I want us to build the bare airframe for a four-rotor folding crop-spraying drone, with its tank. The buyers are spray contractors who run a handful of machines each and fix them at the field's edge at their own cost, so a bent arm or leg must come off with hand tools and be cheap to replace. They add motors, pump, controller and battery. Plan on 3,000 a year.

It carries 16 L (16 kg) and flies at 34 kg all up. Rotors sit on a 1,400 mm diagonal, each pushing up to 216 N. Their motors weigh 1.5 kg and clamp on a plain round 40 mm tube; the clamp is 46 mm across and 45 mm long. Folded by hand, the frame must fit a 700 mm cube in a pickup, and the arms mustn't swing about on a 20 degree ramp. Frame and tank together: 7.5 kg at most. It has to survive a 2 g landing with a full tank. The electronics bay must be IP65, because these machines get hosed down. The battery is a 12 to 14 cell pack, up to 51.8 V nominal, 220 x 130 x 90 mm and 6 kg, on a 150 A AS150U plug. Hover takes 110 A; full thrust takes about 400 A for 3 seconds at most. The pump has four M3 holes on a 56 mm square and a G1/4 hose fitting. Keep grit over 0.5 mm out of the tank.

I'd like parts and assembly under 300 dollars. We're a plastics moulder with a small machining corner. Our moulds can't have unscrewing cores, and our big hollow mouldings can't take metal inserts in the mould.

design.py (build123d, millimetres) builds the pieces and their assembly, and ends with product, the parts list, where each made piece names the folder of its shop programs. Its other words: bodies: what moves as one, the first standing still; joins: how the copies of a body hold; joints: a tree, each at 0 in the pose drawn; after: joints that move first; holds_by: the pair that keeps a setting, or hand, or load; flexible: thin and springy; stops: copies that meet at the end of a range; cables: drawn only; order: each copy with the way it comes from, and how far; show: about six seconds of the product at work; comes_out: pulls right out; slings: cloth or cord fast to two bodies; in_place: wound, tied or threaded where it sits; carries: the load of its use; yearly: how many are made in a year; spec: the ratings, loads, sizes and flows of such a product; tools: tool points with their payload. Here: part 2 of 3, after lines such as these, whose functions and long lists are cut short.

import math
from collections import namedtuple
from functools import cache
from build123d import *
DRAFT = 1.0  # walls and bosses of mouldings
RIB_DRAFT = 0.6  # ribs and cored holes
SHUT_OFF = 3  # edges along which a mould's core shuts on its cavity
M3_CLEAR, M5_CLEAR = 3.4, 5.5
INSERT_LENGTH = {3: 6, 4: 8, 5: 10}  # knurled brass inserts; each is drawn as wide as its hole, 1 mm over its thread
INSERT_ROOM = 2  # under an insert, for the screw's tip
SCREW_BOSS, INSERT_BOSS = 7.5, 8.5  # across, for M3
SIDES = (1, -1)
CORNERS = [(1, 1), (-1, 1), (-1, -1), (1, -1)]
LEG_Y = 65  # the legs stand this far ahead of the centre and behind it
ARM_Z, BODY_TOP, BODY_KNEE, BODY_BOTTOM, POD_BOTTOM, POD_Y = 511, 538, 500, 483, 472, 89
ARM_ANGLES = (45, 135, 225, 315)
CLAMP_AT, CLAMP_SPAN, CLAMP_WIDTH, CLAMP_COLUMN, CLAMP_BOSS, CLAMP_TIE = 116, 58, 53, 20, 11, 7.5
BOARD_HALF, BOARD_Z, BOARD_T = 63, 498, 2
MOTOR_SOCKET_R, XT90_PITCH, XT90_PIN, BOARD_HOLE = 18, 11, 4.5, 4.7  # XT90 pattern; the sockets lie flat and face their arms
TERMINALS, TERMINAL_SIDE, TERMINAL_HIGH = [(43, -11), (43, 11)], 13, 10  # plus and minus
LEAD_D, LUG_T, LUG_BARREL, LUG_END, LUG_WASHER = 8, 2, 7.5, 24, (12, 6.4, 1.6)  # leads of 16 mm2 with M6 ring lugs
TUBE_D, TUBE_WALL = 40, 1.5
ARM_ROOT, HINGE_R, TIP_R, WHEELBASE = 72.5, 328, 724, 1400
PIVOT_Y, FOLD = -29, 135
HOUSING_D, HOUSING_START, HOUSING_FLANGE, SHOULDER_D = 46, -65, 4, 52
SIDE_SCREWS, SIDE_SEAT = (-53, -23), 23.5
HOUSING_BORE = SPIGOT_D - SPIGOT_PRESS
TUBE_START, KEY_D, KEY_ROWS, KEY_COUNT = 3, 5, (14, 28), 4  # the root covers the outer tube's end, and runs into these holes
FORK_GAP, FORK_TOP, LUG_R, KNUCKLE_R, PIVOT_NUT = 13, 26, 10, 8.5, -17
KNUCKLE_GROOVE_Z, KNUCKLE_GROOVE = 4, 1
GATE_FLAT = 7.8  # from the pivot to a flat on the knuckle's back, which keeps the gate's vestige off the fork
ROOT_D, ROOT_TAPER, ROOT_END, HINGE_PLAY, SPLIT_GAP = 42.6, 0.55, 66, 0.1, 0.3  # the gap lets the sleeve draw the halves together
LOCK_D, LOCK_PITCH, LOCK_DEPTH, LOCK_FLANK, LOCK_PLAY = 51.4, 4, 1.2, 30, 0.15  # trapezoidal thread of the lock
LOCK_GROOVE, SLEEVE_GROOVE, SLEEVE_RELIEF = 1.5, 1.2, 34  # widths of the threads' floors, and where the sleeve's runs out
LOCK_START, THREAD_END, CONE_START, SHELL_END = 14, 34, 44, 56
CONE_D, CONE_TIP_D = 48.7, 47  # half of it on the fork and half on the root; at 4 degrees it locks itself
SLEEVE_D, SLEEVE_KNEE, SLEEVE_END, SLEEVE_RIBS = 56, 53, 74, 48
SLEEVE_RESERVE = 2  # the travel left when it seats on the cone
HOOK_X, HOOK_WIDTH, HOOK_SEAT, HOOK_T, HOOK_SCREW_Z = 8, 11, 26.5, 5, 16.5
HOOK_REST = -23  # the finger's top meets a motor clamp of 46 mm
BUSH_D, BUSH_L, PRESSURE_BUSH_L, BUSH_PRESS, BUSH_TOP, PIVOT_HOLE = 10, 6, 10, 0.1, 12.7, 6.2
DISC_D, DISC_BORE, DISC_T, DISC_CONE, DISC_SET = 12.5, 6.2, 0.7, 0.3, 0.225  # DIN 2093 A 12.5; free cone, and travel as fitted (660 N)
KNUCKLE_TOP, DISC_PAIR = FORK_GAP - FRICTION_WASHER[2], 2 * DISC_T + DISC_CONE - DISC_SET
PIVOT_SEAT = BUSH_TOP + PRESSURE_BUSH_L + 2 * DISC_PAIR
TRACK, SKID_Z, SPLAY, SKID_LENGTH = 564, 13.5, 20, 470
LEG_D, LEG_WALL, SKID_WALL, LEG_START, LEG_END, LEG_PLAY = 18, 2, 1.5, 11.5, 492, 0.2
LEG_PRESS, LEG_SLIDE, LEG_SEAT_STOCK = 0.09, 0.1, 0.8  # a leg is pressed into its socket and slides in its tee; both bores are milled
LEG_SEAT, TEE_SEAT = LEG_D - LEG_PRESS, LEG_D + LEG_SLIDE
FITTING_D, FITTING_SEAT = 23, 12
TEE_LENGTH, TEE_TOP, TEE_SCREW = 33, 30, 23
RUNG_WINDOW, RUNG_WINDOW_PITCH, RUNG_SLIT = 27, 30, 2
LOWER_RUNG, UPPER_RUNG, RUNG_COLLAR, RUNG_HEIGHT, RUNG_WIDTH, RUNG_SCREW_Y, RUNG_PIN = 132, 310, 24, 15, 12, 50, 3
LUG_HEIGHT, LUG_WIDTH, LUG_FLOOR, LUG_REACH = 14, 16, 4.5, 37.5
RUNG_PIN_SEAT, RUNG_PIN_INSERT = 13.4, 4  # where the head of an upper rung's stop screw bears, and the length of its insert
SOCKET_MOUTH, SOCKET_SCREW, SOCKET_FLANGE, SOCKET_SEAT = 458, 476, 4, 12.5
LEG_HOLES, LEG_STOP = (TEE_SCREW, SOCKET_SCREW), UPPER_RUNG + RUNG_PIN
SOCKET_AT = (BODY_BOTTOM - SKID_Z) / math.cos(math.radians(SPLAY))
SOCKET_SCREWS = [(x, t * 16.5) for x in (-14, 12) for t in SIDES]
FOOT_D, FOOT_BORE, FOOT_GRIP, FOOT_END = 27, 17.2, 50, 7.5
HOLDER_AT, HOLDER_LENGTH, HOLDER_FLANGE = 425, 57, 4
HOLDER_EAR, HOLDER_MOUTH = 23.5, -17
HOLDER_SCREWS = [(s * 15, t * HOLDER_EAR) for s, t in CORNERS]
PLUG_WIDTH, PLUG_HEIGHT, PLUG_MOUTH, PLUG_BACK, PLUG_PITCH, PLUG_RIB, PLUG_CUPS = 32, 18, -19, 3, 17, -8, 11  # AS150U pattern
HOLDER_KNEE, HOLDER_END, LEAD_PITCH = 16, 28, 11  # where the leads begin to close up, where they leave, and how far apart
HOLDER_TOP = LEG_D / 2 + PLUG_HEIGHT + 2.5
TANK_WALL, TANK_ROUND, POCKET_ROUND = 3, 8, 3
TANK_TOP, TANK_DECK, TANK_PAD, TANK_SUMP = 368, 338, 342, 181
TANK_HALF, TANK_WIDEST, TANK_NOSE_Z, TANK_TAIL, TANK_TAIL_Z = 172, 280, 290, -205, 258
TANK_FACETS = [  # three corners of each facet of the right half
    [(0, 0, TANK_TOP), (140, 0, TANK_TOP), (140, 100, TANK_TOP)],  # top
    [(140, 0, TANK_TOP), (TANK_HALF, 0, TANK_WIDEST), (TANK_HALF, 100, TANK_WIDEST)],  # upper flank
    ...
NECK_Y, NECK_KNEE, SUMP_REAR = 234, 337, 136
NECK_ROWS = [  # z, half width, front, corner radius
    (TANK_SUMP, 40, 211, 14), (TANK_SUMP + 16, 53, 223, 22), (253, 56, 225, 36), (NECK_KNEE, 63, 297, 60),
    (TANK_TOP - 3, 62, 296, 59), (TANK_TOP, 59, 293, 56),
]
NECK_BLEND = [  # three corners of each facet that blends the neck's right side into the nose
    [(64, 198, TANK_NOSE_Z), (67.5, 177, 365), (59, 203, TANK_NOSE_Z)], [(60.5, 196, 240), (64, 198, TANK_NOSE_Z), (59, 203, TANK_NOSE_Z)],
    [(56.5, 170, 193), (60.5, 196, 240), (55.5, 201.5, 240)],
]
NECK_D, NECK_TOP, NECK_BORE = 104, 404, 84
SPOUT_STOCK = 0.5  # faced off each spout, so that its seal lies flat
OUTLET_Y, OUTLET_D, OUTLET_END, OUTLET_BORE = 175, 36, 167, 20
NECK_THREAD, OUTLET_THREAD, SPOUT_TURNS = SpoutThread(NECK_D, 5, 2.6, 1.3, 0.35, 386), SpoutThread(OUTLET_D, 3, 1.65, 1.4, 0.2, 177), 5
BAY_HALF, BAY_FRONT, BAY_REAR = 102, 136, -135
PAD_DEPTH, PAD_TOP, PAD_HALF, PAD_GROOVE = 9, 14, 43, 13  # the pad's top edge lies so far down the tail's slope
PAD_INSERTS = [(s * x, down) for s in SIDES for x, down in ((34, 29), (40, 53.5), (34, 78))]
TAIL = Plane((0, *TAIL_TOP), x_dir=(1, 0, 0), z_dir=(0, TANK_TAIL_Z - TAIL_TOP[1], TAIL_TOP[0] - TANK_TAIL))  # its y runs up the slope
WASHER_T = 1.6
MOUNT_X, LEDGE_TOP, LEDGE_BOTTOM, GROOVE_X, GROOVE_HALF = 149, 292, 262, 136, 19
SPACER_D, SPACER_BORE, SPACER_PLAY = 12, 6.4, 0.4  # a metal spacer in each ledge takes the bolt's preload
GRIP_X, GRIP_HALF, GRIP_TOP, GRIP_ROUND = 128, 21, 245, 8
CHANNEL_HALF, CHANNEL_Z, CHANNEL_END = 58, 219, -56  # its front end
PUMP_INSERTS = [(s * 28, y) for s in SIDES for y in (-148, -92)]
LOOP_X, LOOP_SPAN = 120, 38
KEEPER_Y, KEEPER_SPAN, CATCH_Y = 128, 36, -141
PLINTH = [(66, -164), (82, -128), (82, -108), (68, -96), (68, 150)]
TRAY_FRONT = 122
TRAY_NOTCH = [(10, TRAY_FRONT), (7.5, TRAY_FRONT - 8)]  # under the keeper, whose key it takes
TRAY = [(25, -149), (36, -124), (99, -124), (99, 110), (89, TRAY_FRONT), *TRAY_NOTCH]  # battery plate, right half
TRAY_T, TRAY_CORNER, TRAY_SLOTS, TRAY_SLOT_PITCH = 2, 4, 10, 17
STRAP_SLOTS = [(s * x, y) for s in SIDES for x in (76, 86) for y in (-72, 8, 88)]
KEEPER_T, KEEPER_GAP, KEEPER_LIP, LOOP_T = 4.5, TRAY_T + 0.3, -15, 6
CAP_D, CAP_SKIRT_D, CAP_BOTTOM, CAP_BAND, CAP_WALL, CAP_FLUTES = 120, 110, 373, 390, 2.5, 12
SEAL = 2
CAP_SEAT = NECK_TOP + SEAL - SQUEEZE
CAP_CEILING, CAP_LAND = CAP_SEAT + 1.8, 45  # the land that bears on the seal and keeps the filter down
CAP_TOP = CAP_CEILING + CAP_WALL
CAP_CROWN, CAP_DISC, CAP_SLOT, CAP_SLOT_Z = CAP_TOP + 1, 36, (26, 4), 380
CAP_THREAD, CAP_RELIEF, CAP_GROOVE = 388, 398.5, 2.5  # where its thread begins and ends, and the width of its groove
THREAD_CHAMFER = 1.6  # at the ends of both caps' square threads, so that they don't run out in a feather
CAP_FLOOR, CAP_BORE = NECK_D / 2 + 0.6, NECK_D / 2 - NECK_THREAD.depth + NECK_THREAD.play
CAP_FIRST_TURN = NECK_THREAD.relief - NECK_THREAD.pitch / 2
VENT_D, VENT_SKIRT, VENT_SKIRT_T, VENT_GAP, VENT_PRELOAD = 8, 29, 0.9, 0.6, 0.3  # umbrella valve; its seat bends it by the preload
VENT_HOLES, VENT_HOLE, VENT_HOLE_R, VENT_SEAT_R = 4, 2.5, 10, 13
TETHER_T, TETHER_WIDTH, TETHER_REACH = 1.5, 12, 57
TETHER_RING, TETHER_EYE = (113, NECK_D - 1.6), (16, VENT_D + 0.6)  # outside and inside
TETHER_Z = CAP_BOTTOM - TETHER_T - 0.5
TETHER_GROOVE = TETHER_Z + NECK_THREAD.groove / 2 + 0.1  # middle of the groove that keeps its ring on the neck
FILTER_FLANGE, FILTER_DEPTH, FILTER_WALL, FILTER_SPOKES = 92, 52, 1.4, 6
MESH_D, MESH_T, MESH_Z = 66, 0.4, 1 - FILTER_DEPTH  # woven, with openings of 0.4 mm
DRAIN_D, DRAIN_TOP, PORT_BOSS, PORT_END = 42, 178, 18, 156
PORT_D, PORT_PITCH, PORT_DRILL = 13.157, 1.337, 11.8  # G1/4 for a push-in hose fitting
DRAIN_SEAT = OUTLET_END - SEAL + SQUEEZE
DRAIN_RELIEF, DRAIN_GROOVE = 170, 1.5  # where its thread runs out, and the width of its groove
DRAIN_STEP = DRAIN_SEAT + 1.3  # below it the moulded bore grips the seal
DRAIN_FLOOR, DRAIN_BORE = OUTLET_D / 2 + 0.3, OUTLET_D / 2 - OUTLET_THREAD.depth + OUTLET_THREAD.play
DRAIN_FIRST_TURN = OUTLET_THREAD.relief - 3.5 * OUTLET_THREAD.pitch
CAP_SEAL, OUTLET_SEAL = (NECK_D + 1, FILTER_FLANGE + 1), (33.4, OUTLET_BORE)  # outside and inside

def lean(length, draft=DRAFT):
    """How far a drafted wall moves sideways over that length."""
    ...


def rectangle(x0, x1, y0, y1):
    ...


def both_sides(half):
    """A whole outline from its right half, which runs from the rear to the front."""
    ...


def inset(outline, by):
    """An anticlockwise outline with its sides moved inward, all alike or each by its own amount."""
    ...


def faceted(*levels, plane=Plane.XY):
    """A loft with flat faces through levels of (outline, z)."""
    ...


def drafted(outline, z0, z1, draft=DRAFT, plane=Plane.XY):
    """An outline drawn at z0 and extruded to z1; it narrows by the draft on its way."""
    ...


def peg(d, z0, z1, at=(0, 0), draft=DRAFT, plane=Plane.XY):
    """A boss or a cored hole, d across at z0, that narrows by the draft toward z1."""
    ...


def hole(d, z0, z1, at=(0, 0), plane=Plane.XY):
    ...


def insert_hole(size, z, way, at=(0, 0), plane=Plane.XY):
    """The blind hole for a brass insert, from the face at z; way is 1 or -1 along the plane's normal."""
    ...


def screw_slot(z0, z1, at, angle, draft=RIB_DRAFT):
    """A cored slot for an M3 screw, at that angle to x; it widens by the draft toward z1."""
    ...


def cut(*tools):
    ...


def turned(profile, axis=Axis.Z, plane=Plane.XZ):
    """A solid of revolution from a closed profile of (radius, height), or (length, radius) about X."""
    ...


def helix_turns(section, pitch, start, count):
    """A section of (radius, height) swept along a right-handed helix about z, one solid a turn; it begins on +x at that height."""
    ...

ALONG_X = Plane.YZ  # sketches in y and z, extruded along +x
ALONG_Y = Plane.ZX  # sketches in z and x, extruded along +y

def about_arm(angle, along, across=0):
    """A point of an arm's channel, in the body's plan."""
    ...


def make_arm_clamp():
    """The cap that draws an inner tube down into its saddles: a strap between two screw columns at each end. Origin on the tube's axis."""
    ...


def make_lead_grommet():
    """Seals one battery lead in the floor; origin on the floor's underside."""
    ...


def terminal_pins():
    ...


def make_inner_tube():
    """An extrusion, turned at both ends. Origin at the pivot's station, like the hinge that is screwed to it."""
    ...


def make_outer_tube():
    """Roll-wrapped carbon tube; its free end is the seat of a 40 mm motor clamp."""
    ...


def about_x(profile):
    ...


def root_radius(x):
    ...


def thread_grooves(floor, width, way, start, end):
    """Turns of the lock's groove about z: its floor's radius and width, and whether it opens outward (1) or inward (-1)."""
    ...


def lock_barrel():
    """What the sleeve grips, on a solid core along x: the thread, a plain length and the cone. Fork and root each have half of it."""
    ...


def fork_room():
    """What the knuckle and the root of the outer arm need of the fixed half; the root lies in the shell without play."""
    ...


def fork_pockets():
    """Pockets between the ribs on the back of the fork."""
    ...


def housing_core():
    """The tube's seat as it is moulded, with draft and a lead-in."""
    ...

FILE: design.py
def hinge_fork_moulding():
    """The fixed half: a housing on the inner tube, with the fork and a half shell that carries thread and cone."""
    r, pivot = HOUSING_D / 2, (0, PIVOT_Y)
    with BuildPart() as fork:
        add([hole(SHOULDER_D, 0, LOCK_START, plane=ALONG_X), lock_barrel()])
        split(bisect_by=Plane.ZX)
        add(about_x([(HOUSING_START, 0), (HOUSING_START, r), (HOUSING_START + 0.7, r + 0.7), (HOUSING_START + 2.5, r + 0.7), (HOUSING_START + 3.2, r),
                     (-HOUSING_FLANGE - 1.5, r), (-HOUSING_FLANGE + 1.5, SHOULDER_D / 2), (0, SHOULDER_D / 2), (0, 0)]))
        with BuildSketch():
            Polygon((-0.01, -4), (-7, -4), (-18, -19.5), (-18, -35.5), (-15, -38.5), (-0.01, -38.5), align=None)
            with Locations(pivot):
                Circle(LUG_R)
        extrude(amount=FORK_TOP, both=True, taper=RIB_DRAFT)
        barrel = hole(HOUSING_D, -30, 0, plane=ALONG_X)
        for s in SIDES:
            pockets = [([(-2.5, -8), (-6.5, -8), (-12, -15.8), (-6.5, -21.5), (-2.5, -19.5)], FORK_GAP + 2.5),
                       ([(-13.6, -17.4), (-15.8, -20.4), (-15.8, -34.5), (-14, -36.3), (-7, -36.3), (-9.4, -31.5), (-9.4, -26.5), (-7.9, -23.4)],
                        FORK_GAP + 2.5),
                       ([(-13.6, -18.4), (-15.3, -20.6), (-15.3, -34.2), (-10.6, -35.6), (-10.6, -25), (-9.8, -22.4)], FORK_GAP),
                       ([(-7.5, -13), (-11.2, -15.8), (-6.6, -20.6), (-4.5, -19)], FORK_GAP - 3)]
            for pocket, floor in pockets:
                cut(drafted(pocket, s * (FORK_TOP + 1), s * floor) - barrel)
            add([peg(7, s * (r + 1.4), s * (r - 2), (x, 0), -5) for x in SIDE_SCREWS]
                + [peg(12, s * (r + 2), s * (r - 2), (sum(SIDE_SCREWS) / 2, 0), -5)])
            cut(*(peg(3.6, s * (r + 2), s * (r + 0.2), (x, 0), 5) for x in SIDE_SCREWS))
            add([peg(SCREW_BOSS, s * SIDE_SEAT, s * (r - 2), (0, x), -5, ALONG_Y) for x in SIDE_SCREWS])
            add(drafted(rectangle(s * HOOK_SCREW_Z - 4.5, s * HOOK_SCREW_Z + 4.5, HOOK_X - 4.5, HOOK_X + 4.5), HOOK_SEAT, 10, -DRAFT, ALONG_Y))
        cut(fork_room(), housing_core(), *fork_pockets())
        cut(*(hole(M3_CLEAR, -TUBE_D, TUBE_D, (0, x), ALONG_Y) for x in SIDE_SCREWS),
            *(insert_hole(3, HOOK_SEAT, -1, (s * HOOK_SCREW_Z, HOOK_X), ALONG_Y) for s in SIDES))
        # the upper cheek guides a bush, through which the disc springs press the knuckle down on its friction washer
        cut(hole(PIVOT_HOLE, -FORK_TOP, 0, pivot), hole(BUSH_D + 0.1, 0, FORK_TOP, pivot),
            hole(DISC_D + 0.7, BUSH_TOP + PRESSURE_BUSH_L - 0.7, FORK_TOP + 1, pivot))
        with BuildSketch(Plane.XY.offset(PIVOT_NUT)), Locations(pivot):
            RegularPolygon(5.05, 6, major_radius=False)  # holds the M6 nut
        extrude(amount=-FORK_TOP, taper=-RIB_DRAFT, mode=Mode.SUBTRACT)
    return fork.part


def make_hinge_fork():
    with BuildPart() as fork:
        add(hinge_fork_moulding())
        cut(hole(HOUSING_BORE, HOUSING_START - 1, -HOUSING_FLANGE, plane=ALONG_X))
    return fork.part


def root_core():
    """The mandrel that fills the carbon tube while the root is moulded; it also forms the flared mouth over which the wires run."""
    bore = TUBE_D / 2 - TUBE_WALL
    return about_x([(HINGE_PLAY, 0), (HINGE_PLAY, bore + 1.3), (0.7, bore + 0.5), (1.8, bore + 0.1), (TUBE_START, bore), (ROOT_END + 10, bore),
                    (ROOT_END + 10, 0)])


def make_hinge_root():
    """The moving half: moulded on the outer tube and into its holes, with the knuckle and the other half of thread and cone."""
    start, pivot = HINGE_PLAY, (0, PIVOT_Y)
    touch, web = KNUCKLE_R * math.sqrt(0.5), LOCK_START - 1.5  # the web's slanted face is the stop of the folded arm
    with BuildPart() as root:
        with BuildSketch() as knuckle:
            Polygon((start, -12), (start, PIVOT_Y), (touch, PIVOT_Y - touch), (web, PIVOT_Y + web - 2 * touch), (web, -12), align=None)
            with Locations(pivot):
                Circle(KNUCKLE_R)
        extrude(amount=KNUCKLE_TOP, both=True, taper=RIB_DRAFT)
        cut(*(drafted(rectangle(-LUG_R, -GATE_FLAT, PIVOT_Y - LUG_R, PIVOT_Y + LUG_R), 0, s * FORK_GAP, -RIB_DRAFT) for s in SIDES))
        for s in SIDES:
            with BuildSketch(Plane.XY.offset(s * KNUCKLE_GROOVE_Z)):
                Polygon(*rectangle(-LUG_R, LOCK_START, PIVOT_Y - LUG_R, PIVOT_Y - 1), align=None)
                offset(knuckle.sketch, -KNUCKLE_GROOVE, mode=Mode.SUBTRACT)
            extrude(amount=KNUCKLE_GROOVE / 2, both=True, mode=Mode.SUBTRACT)
        back = LOCK_START + lean(LOCK_D, RIB_DRAFT)
        side = [(-LOCK_D, ROOT_END), (LOCK_D, ROOT_END), (LOCK_D, back), (0, LOCK_START), (-LOCK_D, back)]
        half = drafted(side, -LOCK_D, -SPLIT_GAP, 0, ALONG_Y)
        add([lock_barrel() & half, about_x([(start, 0), (start, root_radius(start)), (ROOT_END, root_radius(ROOT_END)), (ROOT_END, 0)])])
        cut(make_outer_tube())
        cut(root_core())
        cut(*(hole(BUSH_D - BUSH_PRESS, s * (BUSH_TOP - BUSH_L), s * FORK_GAP, pivot) for s in SIDES),
            *(peg(PIVOT_HOLE + 0.8, s * (BUSH_TOP - BUSH_L), 0, pivot, 2) for s in SIDES))
        pocket = [(2.5, -15), (2.5, -22), (5.4, -24), (6.9, -27), (7, -30.6), (10.4, -27.4), (10.4, -15)]
        cut(*(drafted(pocket, s * FORK_GAP, s * 1.2) - hole(ROOT_D + 0.6, 0, web, plane=ALONG_X) for s in SIDES))
    return root.part


SLEEVE_MOUTH, SLEEVE_SHOULDER = LOCK_START + SLEEVE_RESERVE, SLEEVE_RELIEF + 7
SLEEVE_BORE, SLEEVE_FLOOR = LOCK_D / 2 - LOCK_DEPTH + LOCK_PLAY, LOCK_D / 2 + LOCK_PLAY
LOCK_BACKLASH = SLEEVE_GROOVE + LOCK_GROOVE + 2 * lean(LOCK_DEPTH + LOCK_PLAY, LOCK_FLANK) - LOCK_PITCH
SLEEVE_THREAD = LOCK_START - 1 - LOCK_PITCH / 2 + 0.45 * LOCK_BACKLASH  # where its groove crosses +x first, with the flanks bearing


def cone_radius(x):
    return CONE_D / 2 - (CONE_D - CONE_TIP_D) / 2 * (x - CONE_START) / (SHELL_END - CONE_START)


def sleeve_moulding():
    """The lock sleeve as it leaves the mould, about z, with its cone and a plain bore."""
    r, nose, core, clear = SLEEVE_D / 2, TUBE_D / 2 + 0.3, SLEEVE_BORE - 0.1, root_radius(ROOT_END) + 0.3
    cone_end, floor = SHELL_END + SLEEVE_RESERVE, ROOT_END + SLEEVE_RESERVE
    with BuildPart() as sleeve:
        add(turned([(core + lean(SLEEVE_SHOULDER - SLEEVE_MOUTH, RIB_DRAFT), SLEEVE_MOUTH), (r, SLEEVE_MOUTH), (r - 0.4, SLEEVE_KNEE),
                    (24.8, ROOT_END - 1), (24.2, ROOT_END), (24, SLEEVE_END - 1), (23, SLEEVE_END), (nose, SLEEVE_END), (nose + 0.1, floor),
                    (clear, floor), (clear + 0.1, cone_end), (cone_radius(cone_end), cone_end), (cone_radius(SLEEVE_SHOULDER), SLEEVE_SHOULDER)]))
        grip = faceted((rectangle(r - 1, r + 0.4, -1, 1), SLEEVE_MOUTH), (rectangle(r - 1, r, -0.6, 0.6), SLEEVE_KNEE - 2),
                       (rectangle(r - 1, r - 0.5, -0.5, 0.5), SLEEVE_KNEE - 0.5))
        with PolarLocations(0, SLEEVE_RIBS):
            add(grip)
    return sleeve.part


def make_lock_sleeve():
    """Screws over both halves of the hinge; thread and cone both squeeze the fork's shell onto the root."""
    with BuildPart() as sleeve:
        add(sleeve_moulding())
        cut(Rot(0, 0, 45) * turned([(0, SLEEVE_MOUTH), (SLEEVE_FLOOR + 0.1, SLEEVE_MOUTH), (SLEEVE_BORE, SLEEVE_MOUTH + LOCK_DEPTH + 0.1),
                                    (SLEEVE_BORE, SLEEVE_RELIEF), (SLEEVE_FLOOR + 0.1, SLEEVE_RELIEF), (SLEEVE_FLOOR + 0.1, SLEEVE_SHOULDER),
                                    (0, SLEEVE_SHOULDER)]))
        for groove in thread_grooves(SLEEVE_FLOOR, SLEEVE_GROOVE, -1, SLEEVE_THREAD, SLEEVE_RELIEF + 2):
            cut(groove)
    return sleeve.part


def make_parking_hook():
    """A rest for the next arm's motor clamp, which slides up the finger's pointed end as that arm is folded. It is no latch: the pivot's
    friction holds a folded arm."""
    back, front = HOOK_SEAT, HOOK_SEAT + HOOK_T
    with BuildPart() as hook:
        profile = [(back, 22), (back, -23), (35, -29), (50, -28.5), (63, HOOK_REST - 3), (63, HOOK_REST - 1.7), (56, HOOK_REST), (38, HOOK_REST),
                   (front, -19.8), (front, 22)]
        for x in (-HOOK_WIDTH, 0, HOOK_WIDTH):
            with BuildSketch(ALONG_X.offset(HOOK_X + x)) as side:
                Polygon(*inset(profile, lean(x, 0.55)), align=None)
                fillet([v for v in side.vertices() if 32 < v.X < 58], 14)
        loft(ruled=True)
        half = HOOK_WIDTH / 2
        plan = [(HOOK_X - half, 20), (HOOK_X + half, 20), (HOOK_X + half, 42), (HOOK_X + half - 5, 64), (HOOK_X - half - 4, 64), (HOOK_X - half, 42)]
        add(drafted(plan, -35, 35, 0), mode=Mode.INTERSECT)
        cut(*(hole(M3_CLEAR, back - 1, front + 1, (s * HOOK_SCREW_Z, HOOK_X), ALONG_Y) for s in SIDES))
    return hook.part


# The landing gear's pieces lie with z along the leg, x outward and y fore and aft.


def make_leg():
    with BuildPart() as leg:
        with BuildSketch(Plane.XY.offset(LEG_START)):
            Circle(LEG_D / 2)
            Circle(LEG_D / 2 - LEG_WALL, mode=Mode.SUBTRACT)
        extrude(amount=LEG_END - LEG_START)
        cut(*(hole(3.2, -LEG_D, LEG_D, (0, z), ALONG_X) for z in LEG_HOLES))
        cut(hole(3.2, 0, LEG_D, (0, LEG_STOP), ALONG_X))  # the inner wall, which a landing stretches, stays whole here
    return leg.part


def make_skid():
    with BuildPart() as skid:
        with BuildSketch(ALONG_Y):
            Circle(LEG_D / 2)
            Circle(LEG_D / 2 - SKID_WALL, mode=Mode.SUBTRACT)
        extrude(amount=SKID_LENGTH / 2, both=True)
        cut(*(hole(3.2, -LEG_D, LEG_D, (t * LEG_Y, 0), ALONG_X) for t in SIDES))
    return skid.part


def tube_seat(floor, mouth, play=LEG_PLAY):
    """The cored seat of an 18 mm tube, with its lead-in."""
    r, way = (LEG_D + play) / 2, math.copysign(1, mouth - floor)
    wide = r + lean(mouth - floor, 0.52)
    return turned([(0, floor), (r, floor), (wide, mouth - way * 0.6), (wide + 0.6, mouth), (0, mouth)])


def skid_tee_moulding():
    with BuildPart() as tee:
        add([hole(FITTING_D, -TEE_LENGTH / 2, TEE_LENGTH / 2, plane=ALONG_Y), hole(FITTING_D - 0.2, 0, TEE_TOP)])
        add([peg(SCREW_BOSS, s * FITTING_SEAT, s * 9, (0, z), -5, ALONG_X) for s in SIDES for z in (0, TEE_SCREW)])
        cut(tube_seat(LEG_START, TEE_TOP, -LEG_SEAT_STOCK), *(Rot(s * 90, 0, 0) * tube_seat(0, TEE_LENGTH / 2) for s in SIDES))
        cut(*(hole(M3_CLEAR, -LEG_D, LEG_D, (0, z), ALONG_X) for z in (0, TEE_SCREW)))
    return tee.part


def make_skid_tee():
    with BuildPart() as tee:
        add(skid_tee_moulding())
        cut(hole(TEE_SEAT, LEG_START, TEE_TOP))
    return tee.part


def make_foot():
    """Rubber cap on a skid's end; origin where the tube stops."""
    r, bore = FOOT_D / 2, FOOT_BORE / 2
    grooves = [point for z in (-18.5, -5.5) for point in ((r, z - 1.2), (r - 1.2, z - 0.7), (r - 1.2, z + 0.7), (r, z + 1.2))]
    with BuildPart() as foot:
        add(turned([(0, 0), (bore, 0), (bore, 1 - FOOT_GRIP), (bore + 0.8, -FOOT_GRIP), (11, -FOOT_GRIP), (r, -25), *grooves, (r, FOOT_END),
                    (0, FOOT_END)]))
        fillet(foot.edges().filter_by(GeomType.CIRCLE).sort_by(Axis.Z)[-1], 4)
    return foot.part


def rung_blank():
    """A bar with three windows and a slit collar at each end, and the clamp screws' holes."""
    with BuildPart() as rung:
        for s in SIDES:
            add([peg(FITTING_D + 0.5, 0, s * RUNG_COLLAR / 2, (0, t * LEG_Y)) for t in SIDES])
            add(drafted(rectangle(-RUNG_WIDTH / 2, RUNG_WIDTH / 2, -LEG_Y, LEG_Y), 0, s * RUNG_HEIGHT / 2, RIB_DRAFT))
        add([peg(SCREW_BOSS, s * (RUNG_WIDTH / 2 + 0.2), 0, (t * RUNG_SCREW_Y, 0), 0, ALONG_X) for s, t in CORNERS])
        for s in SIDES:
            cut(*(drafted(rectangle(-3, 3, y - RUNG_WINDOW / 2, y + RUNG_WINDOW / 2), 0, s * RUNG_COLLAR, -DRAFT)
                  for y in (-RUNG_WINDOW_PITCH, 0, RUNG_WINDOW_PITCH)))
            cut(*(drafted(rectangle(-RUNG_SLIT / 2, RUNG_SLIT / 2, t * RUNG_SCREW_Y - 9, t * RUNG_SCREW_Y + 9), 0, s * RUNG_COLLAR, -DRAFT)
                  for t in SIDES))
            cut(*(Pos(0, t * LEG_Y) * tube_seat(0, s * RUNG_COLLAR / 2, 0) for t in SIDES))
        cut(*(hole(M3_CLEAR, -LEG_D, LEG_D, (t * RUNG_SCREW_Y, 0), ALONG_X) for t in SIDES))
    return rung.part


def make_lower_rung():
    with BuildPart() as rung:
        add(rung_blank())
    return rung.part


def on_leg(height, side=1):
    """The place of a piece at that height on the right (1) or left (-1) ladder."""
    return Rot(0, 0, 90 - 90 * side) * Pos(TRACK / 2, 0, SKID_Z) * Rot(0, -SPLAY, 0) * Pos(0, 0, height)


def lug_plane(y):
    """The level underside of a tank lug, about its bolt, as the upper rung sees it."""
    return Plane(on_leg(UPPER_RUNG).inverse() * Pos(MOUNT_X, y, LEDGE_TOP))


def lug_pocket(y):
    """The pocket that holds a tank bolt's nut, and the slot in its floor."""
    plane = lug_plane(y)
    x, z = plane.origin.X, plane.origin.Z
    pocket = drafted(rectangle(x - 4.6, -FITTING_D / 2 - 1.5, y - 5, y + 5), z - 5, 20, -RIB_DRAFT) & hole(80, LUG_FLOOR, 40, plane=plane)
    slot = [peg(6.6, z - 3, z + 8, (x + shift, y), -DRAFT) for shift in (0, lean(LUG_FLOOR, SPLAY))]
    return pocket.fuse(*slot) & hole(80, 0, 40, plane=plane)


def make_upper_rung():
    """A rung with two lugs, from which the tank hangs."""
    half, tip = LUG_WIDTH / 2, -LUG_REACH
    with BuildPart() as rung:
        add(rung_blank())
        for y in (-LEG_Y, LEG_Y):
            tongue = [(tip, y - half + 2), (tip + 2, y - half), (-6, y - half), (-6, y + half), (tip + 2, y + half), (tip, y + half - 2)]
            lug = (drafted(tongue, 0, 20) + drafted(tongue, 0, -20)) & hole(80, 0, LUG_HEIGHT, plane=lug_plane(y))
            add([lug - hole(LEG_D + 2, -20, 20, (0, y)), peg(INSERT_BOSS - 0.5, RUNG_PIN_SEAT, 10, (y, RUNG_PIN), -5, ALONG_X)])
            cut(lug_pocket(y), hole(4, 0, LEG_D, (y, RUNG_PIN), ALONG_X))
    return rung.part


BODY_UNDERSIDE = Plane(Rot(0, SPLAY, 0))  # as a leg socket sees it


def leg_socket_moulding():
    """Origin where the leg's axis meets the underside of the body."""
    mouth, screw, floor = SOCKET_MOUTH - SOCKET_AT, SOCKET_SCREW - SOCKET_AT, LEG_END - SOCKET_AT
    with BuildPart() as socket:
        add(peg(FITTING_D, mouth, 10, draft=-DRAFT))
        add([faceted((rectangle(-1.1, 1.1, -11.5, 11.5), screw + 1), (rectangle(-1.5, 1.5, -20, 20), -1)),
             faceted((rectangle(-11, 11, -1.1, 1.1), screw + 6), (rectangle(-17, 17.5, -1.5, 1.5), 4)),
             faceted((rectangle(-12.35, 12.35, -4, 4), screw), (rectangle(-12.7, 12.7, -4.4, 4.4), 8))])
        flange = [(-18.5, -18), (-15.5, -21), (14, -21), (18.5, -16.5), (18.5, 16.5), (14, 21), (-15.5, 21), (-18.5, 18)]
        add(drafted(flange, 10, -15) & hole(80, 0, -SOCKET_FLANGE, plane=BODY_UNDERSIDE))
        split(bisect_by=BODY_UNDERSIDE, keep=Keep.BOTTOM)
        add([peg(SCREW_BOSS, s * SOCKET_SEAT, s * 10, (0, screw), -5, ALONG_X) for s in SIDES])
        cut(tube_seat(floor, mouth, -LEG_SEAT_STOCK), hole(M3_CLEAR, -LEG_D, LEG_D, (0, screw), ALONG_X), peg(LEG_D - 1, floor + 3, 12, draft=-3))
    return socket.part

def make_leg_socket():
    with BuildPart() as socket:
        add(leg_socket_moulding())
        cut(hole(LEG_SEAT, SOCKET_MOUTH - SOCKET_AT, LEG_END - SOCKET_AT))
        cut(*(hole(M3_CLEAR, 1, -SOCKET_FLANGE - 1, at, BODY_UNDERSIDE) for at in SOCKET_SCREWS))
    return socket.part


def holder_half():
    """Half of the clamp round a leg, on the +x side, with a screw ear at each corner."""
    half = HOLDER_LENGTH / 2
    with BuildPart() as shell:
        add(hole(FITTING_D, -half, half))
        split(bisect_by=ALONG_X.offset(0.5))
        add([drafted(rectangle(-19, 19, t * HOLDER_EAR - 5, t * HOLDER_EAR + 5), 0.5, HOLDER_FLANGE, plane=ALONG_X) for t in SIDES])
        cut(hole(LEG_D, -half - 1, half + 1), *(hole(M3_CLEAR, 0, 9, at, ALONG_X) for at in HOLDER_SCREWS))
    return shell.part


def make_holder_clamp():
    with BuildPart() as clamp:
        add(holder_half())
    return clamp.part


def holder_pocket():
    """Room for the battery plug, its sleeved solder cups and its two leads, open toward the leg."""
    half, top = PLUG_WIDTH / 2 + 0.1, LEG_D / 2 + PLUG_HEIGHT + 0.05
    cups, leads = (PLUG_PITCH + LEAD_D) / 2 + 0.7, (LEAD_PITCH + LEAD_D) / 2 + 0.5
    side = [(half, -25), (half, PLUG_BACK + 0.1), (cups, PLUG_BACK + 0.1), (cups, HOLDER_KNEE), (leads, HOLDER_END), (leads, HOLDER_END + 4)]
    return drafted([(y, z) for z, y in reversed(both_sides(side))], top, 0, -RIB_DRAFT, ALONG_X)


def holder_hood():
    """The hood over the plug, as a solid."""
    half, top = PLUG_WIDTH / 2 + 2.6, HOLDER_TOP
    side = [(half, HOLDER_MOUTH), (half, PLUG_BACK + 4), (16, PLUG_CUPS), (15.7, HOLDER_KNEE + 1), (12.5, HOLDER_END)]
    roof = [(y, z) for z, y in reversed(both_sides(side))]
    drafts = [*[RIB_DRAFT] * (len(side) - 1), SHUT_OFF] * 2  # its two open ends lean more
    return faceted((roof, top), (inset(roof, [-lean(top - 0.5, draft) for draft in drafts]), 0.5), plane=ALONG_X)


def make_plug_holder():
    with BuildPart() as holder:
        add(holder_hood())
        chamfer(holder.faces().sort_by(Axis.X)[-1].edges(), 1)
        add(holder_half())
        cut(holder_pocket(), hole(LEG_D, -HOLDER_LENGTH, HOLDER_LENGTH))
        cut(drafted(rectangle(PLUG_RIB - 1.6, PLUG_RIB + 1.6, -10.1, 10.1), HOLDER_TOP - 3, HOLDER_TOP + 1, -DRAFT, ALONG_X))  # takes the plug's rib
    return holder.part


def rounded_block(planes, radius, grow):
    """What lies behind all the planes, its edges rounded, and grown on every side."""
    with BuildPart() as block:
        with Locations((0, 0, TANK_WIDEST)):
            Box(700, 700, 500)
        for plane in planes:
            split(bisect_by=plane.offset(-radius), keep=Keep.BOTTOM)
        offset(amount=radius + grow, kind=Kind.ARC)
    return block.part


def facets(*faces):
    """Planes from (point, outward direction)."""
    return [Plane(origin=point, z_dir=way) for point, way in faces]


def mirrored_facets(*faces):
    """The same, each with its twin on the left side."""
    return facets(*dict.fromkeys(((s * p[0], *p[1:]) if w[0] else p, (s * w[0], *w[1:])) for p, w in faces for s in SIDES))


def on_tail(*faces):
    """The same, given across the tail, up its slope and out of it."""
    return mirrored_facets(*((tuple(TAIL.from_local_coords(at)), tuple(TAIL.from_local_coords(way) - TAIL.origin)) for at, way in faces))


def outward_facets(triangles):
    """The same, from three corners of each; all face away from the middle of the tank."""
    faces = []
    for a, b, c in triangles:
        way = (Vector(b) - Vector(a)).cross(Vector(c) - Vector(a)).normalized()
        way = way if way.dot(Vector(a) - Vector(0, 0, TANK_WIDEST)) > 0 else -way
        faces.append((a, tuple(round(v, 9) + 0.0 for v in way)))
    return mirrored_facets(*faces)


def tank_hull(wall):
    return rounded_block(outward_facets(TANK_FACETS), TANK_ROUND, -wall)


def neck_blend(wall):
    ends = mirrored_facets(((76, 0, 0), (1, 0, 0)), ((0, 210, 0), (0, 1, 0)), ((0, 150, 0), (0, -1, 0)), ((0, 0, TANK_TOP - 0.5), (0, 0, 1)),
                           ((0, 170, 195), (0, 0, -1)))
    return rounded_block(outward_facets(NECK_BLEND) + ends, TANK_ROUND - 2, -wall)


def tank_neck(wall):
    """The column that carries the filler, from the sump up, with both threaded spouts."""
    front = inset([(0, TANK_SUMP), *((y, z) for z, _, y, _ in NECK_ROWS), (0, TANK_TOP)], wall)[1:-1]
    with BuildPart() as neck:
        for (y, z), (_, half, _, radius) in zip(front, NECK_ROWS):
            half -= wall * (0.5 if z < TANK_SUMP + 4 or z > TANK_TOP - 4 else 1)
            with BuildSketch(Plane.XY.offset(z)) as row:
                Polygon(*rectangle(-half, half, SUMP_REAR + (-20 if z < TANK_WIDEST else 16), y), align=None)
                fillet(row.vertices().group_by(Axis.Y)[-1], min(radius - wall, half - 1))
        loft(ruled=True)
        split(bisect_by=Plane((0, SUMP_REAR, TANK_SUMP), z_dir=(0, 1, 1)).offset(wall))
        for y, d, root, end in ((NECK_Y, NECK_D, TANK_TOP, NECK_TOP + SPOUT_STOCK), (OUTLET_Y, OUTLET_D, TANK_SUMP, OUTLET_END - SPOUT_STOCK)):
            way, r = math.copysign(1, end - root), d / 2 - wall
            foot = [(r + 2.5 + wall * 0.6, root - way * (wall + 1)), (r + 2.5 + wall * 0.6, root - way * wall), (r, root + way * (2.5 - wall * 0.4))]
            add(Pos(0, y) * turned([(0, foot[0][1]), *foot, (r, end - way * (wall + 1)), (r - 1, end - way * wall), (0, end - way * wall)]))
    return neck.part


def tank_pockets(wall):
    """The battery bay, rear deck, rear pad, pump channel, leg grooves, bolt pockets and hand grips."""
    out = 1 / 20  # draft of the pockets' walls
    pockets = [
        mirrored_facets(((BAY_HALF, 0, TANK_DECK), (1, 0, -0.12)), ((0, BAY_FRONT, TANK_DECK), (0, 1, -0.2)),
                        ((BAY_HALF, BAY_FRONT - 12, TANK_DECK), (1, 1, -0.2)), ((0, KEEPER_Y + 5.5, TANK_PAD), (0, 1, -1)),
                        ((0, 0, TANK_DECK), (0, 0, -1))),
        facets(((0, BAY_REAR, TANK_DECK), (0, 1, -0.9)), ((0, 0, TANK_DECK), (0, 0, -1))),
        on_tail(((0, 0, -PAD_DEPTH), (0, 0, -1)), ((0, -PAD_TOP, -PAD_DEPTH), (0, 1, -0.3)), ((PAD_HALF, -PAD_TOP, -PAD_DEPTH), (1, 0.22, -0.3))),
        on_tail(((0, 0, 1 - PAD_DEPTH), (0, 0, -1)), ((PAD_GROOVE, 0, -PAD_DEPTH), (1, 0, -0.3)), ((0, -PAD_TOP - 12, 0), (0, -1, 0))),
        mirrored_facets(((CHANNEL_HALF, 0, CHANNEL_Z), (1, 0, 0.5)), ((0, 0, CHANNEL_Z), (0, 0, 1)), ((0, CHANNEL_END, CHANNEL_Z - 18), (0, 0.7, 1))),
    ]
    blocks = [rounded_block(planes, POCKET_ROUND, wall) for planes in pockets]
    grooves = [(t * LEG_Y, GROOVE_HALF, GROOVE_X, z, up, POCKET_ROUND) for t in SIDES for z, up in ((LEDGE_TOP, -1), (LEDGE_BOTTOM, 1))]
    for s in SIDES:
        for y, half, x, z, up, radius in (*grooves, (0, GRIP_HALF, GRIP_X, GRIP_TOP, 1, GRIP_ROUND)):
            blocks.append(rounded_block(facets(((s * x, 0, z), (-s, 0, up * out)), ((0, y + half, z), (0, 1, up * out)),
                                               ((0, y - half, z), (0, -1, up * out)), ((0, 0, z), (0, 0, up))), radius, wall))
    return blocks


def tank_inserts():
    """Size, place and outward direction of the tank's inserts."""
    up, down = (0, 0, 1), (0, 0, -1)
    return [
        *((3, (s * LOOP_X, t * LOOP_SPAN / 2, TANK_TOP), up) for s, t in CORNERS),
        *((3, (s * KEEPER_SPAN / 2, KEEPER_Y, TANK_PAD), up) for s in SIDES),
        *((3, (x, y, CHANNEL_Z), down) for x, y in PUMP_INSERTS),
        (3, (0, CATCH_Y, TANK_PAD), up),
        *((4, TAIL.from_local_coords((x, -below, -PAD_DEPTH)), TAIL.z_dir) for x, below in PAD_INSERTS),
    ]


def insert_pocket(size, wall):
    r, depth, edge = (size + 1) / 2 + wall, INSERT_LENGTH[size] + INSERT_ROOM + wall, 0.3 + 0.6 * wall
    return turned([(0, 1), (r, 1), (r, edge - depth), (r - edge, -depth), (0, -depth)])


@cache
def tank_form(wall=0):
    """The tank as a solid; with a wall, the room inside it."""
    with BuildPart() as form:
        add(tank_hull(wall))
        cut(*tank_pockets(wall))
        add(tank_neck(wall))
        add(neck_blend(wall))
        plinth = both_sides(PLINTH)
        add(faceted((inset(plinth, wall * 0.4 - 6), TANK_PAD - 6 - wall), (inset(plinth, wall * 0.4), TANK_PAD - wall)))
        cut(*(hole(SPACER_D + SPACER_PLAY + 2 * wall, LEDGE_BOTTOM - 5, LEDGE_TOP + 5, (s * MOUNT_X, t * LEG_Y)) for s, t in CORNERS))
        cut(*(Plane(at, z_dir=way) * insert_pocket(size, wall) for size, at, way in tank_inserts()))
    return form.part


def ring_groove(thread, z):
    """A groove right round a spout, a little wider and deeper than its thread."""
    r, half = thread.d / 2, thread.groove / 2 + 0.1
    return Rot(0, 0, 45) * turned(rectangle(r - thread.depth - 0.05, r + 1, z - half, z + half))


def spout_grooves(thread, way):
    """A spout's thread from its relief to beyond its mouth, which lies above (1) or below (-1)."""
    r, floor, half = thread.d / 2, thread.d / 2 - thread.depth, thread.groove / 2
    start = thread.relief if way > 0 else thread.relief - SPOUT_TURNS * thread.pitch
    return [ring_groove(thread, thread.relief), *helix_turns(rectangle(floor, r + 0.5, -half, half), thread.pitch, start, SPOUT_TURNS)]


def make_tank():
    with BuildPart() as tank:
        add(tank_form())
        cut(tank_form(TANK_WALL))
        cut(hole(NECK_BORE, NECK_TOP + 1, NECK_TOP - 2 * TANK_WALL, (0, NECK_Y)),
            hole(OUTLET_BORE, OUTLET_END - 1, OUTLET_END + 2 * TANK_WALL, (0, OUTLET_Y)))
        cut(hole(NECK_D + 2, NECK_TOP, NECK_TOP + 1, (0, NECK_Y)), hole(OUTLET_D + 2, OUTLET_END, OUTLET_END - 1, (0, OUTLET_Y)),
            Pos(0, NECK_Y) * ring_groove(NECK_THREAD, TETHER_GROOVE))
        for y, thread, way in ((NECK_Y, NECK_THREAD, 1), (OUTLET_Y, OUTLET_THREAD, -1)):
            for groove in spout_grooves(thread, way):
                cut(Pos(0, y) * groove)
    return tank.part


def tray_slots():
    """Ends and width of every slot in the battery plate."""
    slanted = [((s * 51, y), (s * 18, y - 30), 5) for s in SIDES for y in (-46 + k * TRAY_SLOT_PITCH for k in range(TRAY_SLOTS))]
    return slanted + [((x, y - 16), (x, y + 16), 4) for x, y in STRAP_SLOTS]


def make_battery_plate():
    with BuildPart() as plate:
        with BuildSketch() as outline:
            Polygon(*both_sides(TRAY), align=None)
            fillet(outline.vertices(), TRAY_CORNER)
            for a, b, width in tray_slots():
                SlotCenterPoint((Vector(a) + Vector(b)) / 2, b, width, mode=Mode.SUBTRACT)
            with Locations((0, CATCH_Y)):
                Circle(M3_CLEAR / 2, mode=Mode.SUBTRACT)
        extrude(amount=TRAY_T)
    return plate.part


def make_plate_keeper():
    """The lip under which the battery plate's front edge slides, and the tapered key that holds it across."""
    edge, lip = TRAY_FRONT - KEEPER_Y + 0.2, KEEPER_LIP
    (wide, front), (narrow, rear) = TRAY_NOTCH
    flank = [(narrow + (wide - narrow) * (y + KEEPER_Y - rear) / (front - rear) - 0.1, y) for y in (lip + 3.6, edge + 0.5)]
    with BuildPart() as keeper:
        add(drafted(rectangle(-25, 25, lip, 4.5), 0, KEEPER_T, 2))
        chamfer(keeper.faces().sort_by(Axis.Z)[-1].edges(), 0.6)
        cut(drafted([(lip - 1, -1), (edge, -1), (edge, KEEPER_GAP), (lip + 1, KEEPER_GAP), (lip - 1, KEEPER_GAP + 1)], -26, 26, 0, ALONG_X))
        add(drafted(both_sides([(narrow - 1.5, lip + 2), *flank]), KEEPER_GAP + 0.5, 0, 0))
        cut(*(screw_slot(0, KEEPER_T, (s * KEEPER_SPAN / 2, 0), 0) for s in SIDES))
    return keeper.part


def make_strap_loop():
    with BuildPart() as loop:
        add([peg(9, LOOP_T / 2, z, (0, t * LOOP_SPAN / 2), 2) for t in SIDES for z in (0, LOOP_T)])
        add(drafted(rectangle(-3, 3, -LOOP_SPAN / 2, LOOP_SPAN / 2), LOOP_T / 2, LOOP_T - 0.2, 5))
        cut(*(screw_slot(LOOP_T / 2, z, (0, t * LOOP_SPAN / 2), 90) for t in SIDES for z in (0, LOOP_T)))
    return loop.part


def cap_slots(reach=CAP_D):
    """The two windows in the cap's skirt."""
    slots = []
    for s in SIDES:
        with BuildPart() as slot:
            with BuildSketch(ALONG_X.offset(s * (NECK_D / 2 - 3))), Locations((0, CAP_SLOT_Z)):
                RectangleRounded(*CAP_SLOT, 1.5)
            extrude(amount=s * reach)
        slots.append(slot.part)
    return slots


def filler_cap_moulding():
    """Origin on the neck's axis; heights as on the tank."""
    r, skirt, mouth, core = CAP_D / 2, CAP_SKIRT_D / 2, CAP_FLOOR + 0.1, CAP_BORE - 0.2
    with BuildPart() as cap:
        add(Rot(0, 0, 45) * turned([(0, CAP_CEILING), (CAP_LAND - 0.5, CAP_CEILING), (CAP_LAND, CAP_SEAT),
                                    (core - lean(CAP_SEAT - CAP_THREAD), CAP_SEAT), (core, CAP_THREAD + 0.2), (mouth, CAP_THREAD - THREAD_CHAMFER),
                                    (mouth + lean(CAP_THREAD - CAP_BOTTOM), CAP_BOTTOM + 0.6), (mouth + 0.8, CAP_BOTTOM), (skirt - 0.3, CAP_BOTTOM),
                                    (skirt + 0.1, CAP_SEAT), (r - 2.8, CAP_SEAT), (r - 2.2, CAP_BAND), (r, CAP_BAND), (r - 0.5, CAP_TOP - 1.5),
                                    (r - 2, CAP_TOP), (0, CAP_TOP)]))
        lobe = faceted((rectangle(r - 1.5, r + 1, -6, 6), CAP_BAND), (rectangle(r - 1.5, r + 0.4, -5, 5), CAP_TOP - 2))
        with PolarLocations(0, CAP_FLUTES):
            add(lobe)
        section = [(42, 0, CAP_TOP - 1), (45, 0, CAP_TOP - 1), (44.3, 0, CAP_TOP + 7), (42.7, 0, CAP_TOP + 7)]
        with PolarLocations(0, 4, 20):
            add(Solid.revolve(Face(Wire.make_polygon(section)), 50, Axis.Z))
        add(peg(CAP_DISC, CAP_TOP - 1, CAP_CROWN, draft=10))
        foot, seat = CAP_CEILING + 0.5, CAP_CEILING - VENT_GAP - VENT_PRELOAD
        add(turned([(VENT_SEAT_R - 0.8, foot), (VENT_SEAT_R - 0.3, seat), (VENT_SEAT_R + 0.3, seat), (VENT_SEAT_R + 0.8, foot)]))
        cut(hole(VENT_D, CAP_SEAT - 1, CAP_CROWN), *cap_slots())
        with PolarLocations(VENT_HOLE_R, VENT_HOLES, 45):
            cut(hole(VENT_HOLE, CAP_SEAT, CAP_CROWN))
    return cap.part


def make_filler_cap():
    with BuildPart() as cap:
        add(filler_cap_moulding())
        cut(Rot(0, 0, 50) * turned([(0, CAP_THREAD - 1), (CAP_BORE, CAP_THREAD - 1), (CAP_BORE, CAP_RELIEF),
                                    (CAP_FLOOR + 0.05, CAP_RELIEF + THREAD_CHAMFER), (CAP_FLOOR + 0.05, CAP_SEAT), (0, CAP_SEAT)]))
        for groove in helix_turns(rectangle(CAP_BORE - 0.5, CAP_FLOOR, -CAP_GROOVE / 2, CAP_GROOVE / 2), NECK_THREAD.pitch, CAP_FIRST_TURN, 4):
            cut(groove)
    return cap.part


def make_vent():
    """An umbrella valve under the cap's air holes: it is shut at rest, liquid presses it tighter, and the pump's suction opens it.
    Its barb holds the tether's eye. Origin on the neck's axis; heights as on the tank."""
    r, skirt, eye = VENT_D / 2 + 0.15, CAP_CEILING - VENT_GAP, CAP_CROWN + TETHER_T + 0.1
    with BuildPart() as vent:
        add(turned([(0, skirt - 1.8), (r + 1, skirt - 1.8), (r + 3, skirt - 1.2), (VENT_SKIRT / 2, skirt - VENT_SKIRT_T), (VENT_SKIRT / 2, skirt),
                    (r + 1.5, skirt), (r + 1.5, CAP_CEILING), (r, CAP_CEILING), (r, eye), (r + 1.2, eye), (r + 1.2, eye + 0.6), (r - 1, eye + 3),
                    (0, eye + 3)]))
    return vent.part


def make_tether():
    """A ring sprung into the neck's groove, a strap bent over the cap's edge, and an eye."""
    rise = CAP_CROWN - TETHER_Z - TETHER_T
    with BuildPart() as tether:
        for z, outside, inside in ((TETHER_Z, *TETHER_RING), (CAP_CROWN, *TETHER_EYE)):
            with BuildSketch(Plane.XY.offset(z)):
                Circle(outside / 2)
                Polygon(*rectangle(-TETHER_WIDTH / 2, TETHER_WIDTH / 2, 0, TETHER_REACH), align=None)
                Circle(inside / 2, mode=Mode.SUBTRACT)
            extrude(amount=TETHER_T)
        with BuildSketch(ALONG_X):
            with Locations((TETHER_REACH, CAP_CROWN - rise / 2)):
                Circle(rise / 2 + TETHER_T)
                Circle(rise / 2, mode=Mode.SUBTRACT)
            split(bisect_by=Plane.YZ.offset(TETHER_REACH))
        extrude(amount=TETHER_WIDTH / 2, both=True)
    return tether.part


def make_filter_mesh():
    with BuildPart() as mesh:
        with BuildSketch(Plane.XY.offset(MESH_Z)):
            Circle(MESH_D / 2)
        extrude(amount=MESH_T)
    return mesh.part


def make_filter():
    """A basket whose rim and spokes are moulded onto a disc of mesh."""
    r, low, window, top = NECK_BORE / 2 - 0.4, -FILTER_DEPTH, MESH_D / 2 - 2.5, MESH_Z + MESH_T + 1.2
    with BuildPart() as basket:
        add(turned([(window, low), (r - 6.5, low), (r - 5, low + 1.5), (r, 0), (FILTER_FLANGE / 2, 0), (FILTER_FLANGE / 2, FILTER_WALL),
                    (r - FILTER_WALL + 0.1, FILTER_WALL), (r - 4.8 - FILTER_WALL, top + 0.8), (r - 7, top), (window, top)]))
        with BuildSketch(Plane.XY.offset(MESH_Z + MESH_T)), PolarLocations(0, FILTER_SPOKES // 2, 0, 180):
            Rectangle(2 * window + 1, 2.4)
        extrude(amount=top - MESH_Z - MESH_T)
        cut(make_filter_mesh())
    return basket.part


def flat_ring(outside, inside, thickness):
    with BuildPart() as ring:
        with BuildSketch():
            Circle(outside / 2)
            Circle(inside / 2, mode=Mode.SUBTRACT)
        extrude(amount=thickness)
    return ring.part


def make_cap_seal():
    """Wider than the cap's thread, behind which it stays."""
    return flat_ring(*CAP_SEAL, SEAL)


def make_outlet_seal():
    return flat_ring(*OUTLET_SEAL, SEAL)


def outlet_cap_moulding():
    """With a plain bore; its port is cored under the tap drill's size."""
    r, bore, floor, core = DRAIN_D / 2, DRAIN_BORE - 0.1, DRAIN_SEAT - CAP_WALL, PORT_DRILL / 2 - 0.3
    mouth, first = DRAIN_FLOOR + 0.3, DRAIN_TOP - 2
    with BuildPart() as cap:
        add(Rot(0, 0, 50) * turned([(core - 0.2, PORT_END), (PORT_BOSS / 2 - 0.2, PORT_END), (PORT_BOSS / 2, floor), (r - 1.5, floor),
                                    (r - 0.5, floor + 1), (r - 0.2, DRAIN_TOP), (mouth, DRAIN_TOP), (bore, first),
                                    (bore - lean(first - DRAIN_SEAT), DRAIN_SEAT), (core, DRAIN_SEAT)]))
        add([peg(2, DRAIN_TOP, floor + 1.5, about_arm(20 * k, r - 0.5)) for k in range(18)])
    return cap.part


def make_outlet_cap():
    """The buyer screws the pump's hose fitting into its G1/4 port; the pump's valves then hold the liquid back."""
    with BuildPart() as cap:
        add(outlet_cap_moulding())
        cut(hole(PORT_D, PORT_END - 1, DRAIN_SEAT + 1))
        cut(Rot(0, 0, 55) * turned([(0, DRAIN_TOP), (DRAIN_BORE, DRAIN_TOP), (DRAIN_BORE, DRAIN_RELIEF),
                                    (DRAIN_FLOOR + 0.04, DRAIN_RELIEF - THREAD_CHAMFER), (DRAIN_FLOOR + 0.04, DRAIN_STEP), (0, DRAIN_STEP)]))
        section = rectangle(DRAIN_BORE - 0.5, DRAIN_FLOOR, -DRAIN_GROOVE / 2, DRAIN_GROOVE / 2)
        for groove in helix_turns(section, OUTLET_THREAD.pitch, DRAIN_FIRST_TURN, 4):
            cut(groove & hole(DRAIN_D, DRAIN_STEP + 0.2, DRAIN_TOP + 1))
    return cap.part


# Bought parts
KEYS = {3: 2, 6: 4}  # hexagon keys of button heads


@cache
def button_screw(d, length):
    """ISO 7380."""
    r, high = {3: 2.85, 6: 5.25}[d], 0.55 * d
    with BuildPart() as screw:
        with BuildSketch(Plane.XZ):
            with BuildLine():
                rim = Polyline((0.4 * d, high), (0, high), (0, -length), (0.38 * d, -length), (d / 2, 0.12 * d - length), (d / 2, 0), (r, 0),
                               (r, 0.08 * d))
                RadiusArc(rim @ 1, rim @ 0, -1.1 * d)
            make_face()
        revolve(axis=Axis.Z)
        with BuildSketch(Plane.XY.offset(high)):
            RegularPolygon(KEYS[d] / 2, 6, major_radius=False)
        extrude(amount=-0.35 * d, mode=Mode.SUBTRACT)
    return screw.part


@cache
def cap_screw(d, length):
    """ISO 4762."""
    r, key = {3: (2.75, 2.5), 5: (4.25, 4), 6: (5, 5)}[d]
    with BuildPart() as screw:
        add(turned([(0, -length), (0.38 * d, -length), (d / 2, 0.12 * d - length), (d / 2, 0), (r, 0), (r, 0.9 * d), (r - 0.1 * d, d), (0, d)]))
        with BuildSketch(Plane.XY.offset(d)):
            RegularPolygon(key / 2, 6, major_radius=False)
        extrude(amount=-0.55 * d, mode=Mode.SUBTRACT)
    return screw.part


@cache
def lock_nut(d):
    """ISO 10511."""
    flats, body, high = {3: (5.5, 2.4, 4), 6: (10, 5.2, 7)}[d]
    with BuildPart() as nut:
        with BuildSketch():
            RegularPolygon(flats / 2, 6, major_radius=False)
        extrude(amount=body)
        add(Solid.make_cone(0.47 * flats, 0.4 * flats, high - body, Plane.XY.offset(body)))
        cut(hole(d, -1, high + 1))
    return nut.part


@cache
def brass_insert(d, length=None):
    length = length or INSERT_LENGTH[d]
    with BuildPart() as insert:
        add(hole(d + 1, 0, -length))
        cut(hole(d, 1, -length - 1))
    return insert.part


def sintered_bush(length):
    with BuildPart() as bush:
        add(flat_ring(BUSH_D, 6.04, length))
        chamfer(bush.edges().filter_by(GeomType.CIRCLE), 0.3)
    return bush.part


def make_disc_spring():
    """As fitted; its rim stands on z = 0."""
    rise = DISC_CONE - DISC_SET
    with BuildPart() as disc:
        add(turned([(DISC_D / 2, 0), (DISC_D / 2, DISC_T), (DISC_BORE / 2, DISC_T + rise), (DISC_BORE / 2, rise)]))
    return disc.part


def make_thumb_screw():
    with BuildPart() as screw:
        add(turned([(0, -8), (1.2, -8), (1.5, -7.7), (1.5, 0), (3, 0), (3, 5), (5.7, 5), (6, 5.3), (6, 7.2), (5.7, 7.5), (0, 7.5)]))
        with Locations((0, 0, 6.25)), PolarLocations(6, 34):
            Box(0.6, 0.6, 2.5, rotation=(0, 0, 45), mode=Mode.SUBTRACT)
    return screw.part


def make_motor_socket():
    """XT90 socket that lies on a board, its mouth toward -y; one side is bevelled as its key."""
    section = [(0, -10.5), (10, -10.5), (10, 8), (7.5, 10.5), (2.5, 10.5), (0, 8)]
    with BuildPart() as socket:
        add(drafted(section, -16, 4, 0, ALONG_Y))
        add([hole(XT90_PIN, 0, -BOARD_T - 1.5, (s * XT90_PITCH / 2, 0)) for s in SIDES])
        cut(*(hole(XT90_PIN, -17, -6, (5, s * XT90_PITCH / 2), ALONG_Y) for s in SIDES))
    return socket.part


def make_board_terminal():
    """A brass block on solder pins, with an M6 thread."""
    with BuildPart() as terminal:
        with BuildSketch():
            RectangleRounded(TERMINAL_SIDE, TERMINAL_SIDE, 1)
        extrude(amount=TERMINAL_HIGH)
        with BuildSketch(), terminal_pins():
            Rectangle(1.1, 1.1)
        extrude(amount=-BOARD_T - 1.5)
        cut(hole(6, 1.5, TERMINAL_HIGH))
    return terminal.part


def make_ring_lug():
    """Crimped on a lead's end; its barrel points along +x."""
    palm, barrel = LUG_WASHER[0], LUG_END - 11
    with BuildPart() as lug:
        with BuildSketch():
            Circle(palm / 2)
            Rectangle(palm / 2, palm, align=(Align.MIN, Align.CENTER))
            Circle(LUG_WASHER[1] / 2, mode=Mode.SUBTRACT)
        extrude(amount=LUG_T)
        add(faceted((rectangle(-palm / 2, palm / 2, 0, LUG_T), palm / 2), (rectangle(-3.4, 3.4, 0, LUG_BARREL - 0.4), barrel), plane=ALONG_X))
        add(hole(LUG_BARREL, barrel - 0.5, LUG_END, (0, LUG_BARREL / 2 + 0.05), ALONG_X))
        cut(hole(5.5, barrel, LUG_END, (0, LUG_BARREL / 2), ALONG_X))
    return lug.part


def make_battery_plug():
    """AS150U plug with its mouth to the rear, as it lies on the leg: one pin, one socket, and their sleeved solder cups."""
    middle = (LEG_D + PLUG_HEIGHT) / 2
    upper, lower = ((s * PLUG_PITCH / 2, middle) for s in SIDES)
    with BuildPart() as plug:
        with BuildSketch(ALONG_Y.offset(PLUG_MOUTH)), Locations((0, middle)):
            RectangleRounded(PLUG_WIDTH, PLUG_HEIGHT, 4)
        extrude(amount=PLUG_BACK - PLUG_MOUTH)
        with BuildSketch(ALONG_Y.offset(PLUG_MOUTH)), Locations((0, middle)):
            RectangleRounded(PLUG_WIDTH - 4, PLUG_HEIGHT - 4, 2.5)
        extrude(amount=13, mode=Mode.SUBTRACT)
        add([hole(d, PLUG_MOUTH + 2, PLUG_MOUTH + 13, at, ALONG_Y) for d, at in ((7, upper), (9.5, lower))])
        cut(hole(7, PLUG_MOUTH, PLUG_MOUTH + 13, lower, ALONG_Y))
        add([hole(LEAD_D + 0.6, PLUG_BACK, PLUG_CUPS, at, ALONG_Y) for at in (upper, lower)])
        add([hole(1, PLUG_MOUTH + 5, PLUG_MOUTH + 13, (s * 1.5, middle + t * 3.5), ALONG_Y) for s, t in CORNERS])  # signal pins
        add(drafted(rectangle(PLUG_RIB - 1.5, PLUG_RIB + 1.5, -10, 10), middle, middle + PLUG_HEIGHT / 2 + 2, 0, ALONG_X))
    return plug.part


# Places
OUTWARD, INWARD, LEFT, DOWN = Rot(0, 90, 0), Rot(0, -90, 0), Rot(-90, 0, 0), Rot(180, 0, 0)
ARMS = [Rot(0, 0, angle) * Pos(HINGE_R, 0, ARM_Z) for angle in ARM_ANGLES]
CLAMPS = [arm * Pos(CLAMP_AT - HINGE_R, 0) for arm in ARMS]
PIVOTS = [arm * Pos(0, PIVOT_Y) for arm in ARMS]
DISC_STACK = [  # two nested pairs, rim to rim
    Pos(0, 0, PIVOT_SEAT - DISC_PAIR) * turn * Pos(0, 0, k * DISC_T) for turn, k in ((DOWN, 1), (DOWN, 0), (Rot(), 0), (Rot(), 1))]
LADDERS = [on_leg(0, side) for side in SIDES]
LEGS = [ladder * Pos(0, t * LEG_Y) for ladder in LADDERS for t in SIDES]
SOCKETS = [leg * Pos(0, 0, SOCKET_AT) for leg in LEGS]
RUNG_CLAMPS = [ladder * Pos(0, t * RUNG_SCREW_Y, z) for ladder in LADDERS for z in (LOWER_RUNG, UPPER_RUNG) for t in SIDES]
TEE_SCREWS = [leg * Pos(0, 0, z) for leg in LEGS for z in (0, TEE_SCREW)]
HOOK_SCREWS = [arm * Pos(HOOK_X, HOOK_SEAT, s * HOOK_SCREW_Z) * LEFT for arm in ARMS for s in SIDES]
MOUNTS = [Pos(s * MOUNT_X, s * t * LEG_Y) for s in SIDES for t in SIDES]
HOLDER = LEGS[1] * Pos(0, 0, HOLDER_AT)
FILLER, OUTLET = Pos(0, NECK_Y), Pos(0, OUTLET_Y)
TANK_INSERTS = {size: [Plane(at, z_dir=way).location for d, at, way in tank_inserts() if d == size] for size in (3, 4)}

if __name__ == "__main__":
    inner_tube, outer_tube, fork, root = make_inner_tube(), make_outer_tube(), make_hinge_fork(), make_hinge_root()

    sleeve, hook, clamp = make_lock_sleeve(), make_parking_hook(), make_arm_clamp()
    bush, pressure_bush = sintered_bush(BUSH_L), sintered_bush(PRESSURE_BUSH_L)
    leg, skid, tee, foot, socket = make_leg(), make_skid(), make_skid_tee(), make_foot(), make_leg_socket()
    lower_rung, upper_rung, loop = make_lower_rung(), make_upper_rung(), make_strap_loop()
    grommet, motor_socket, washer = make_lead_grommet(), make_motor_socket(), flat_ring(18, 6.4, WASHER_T)
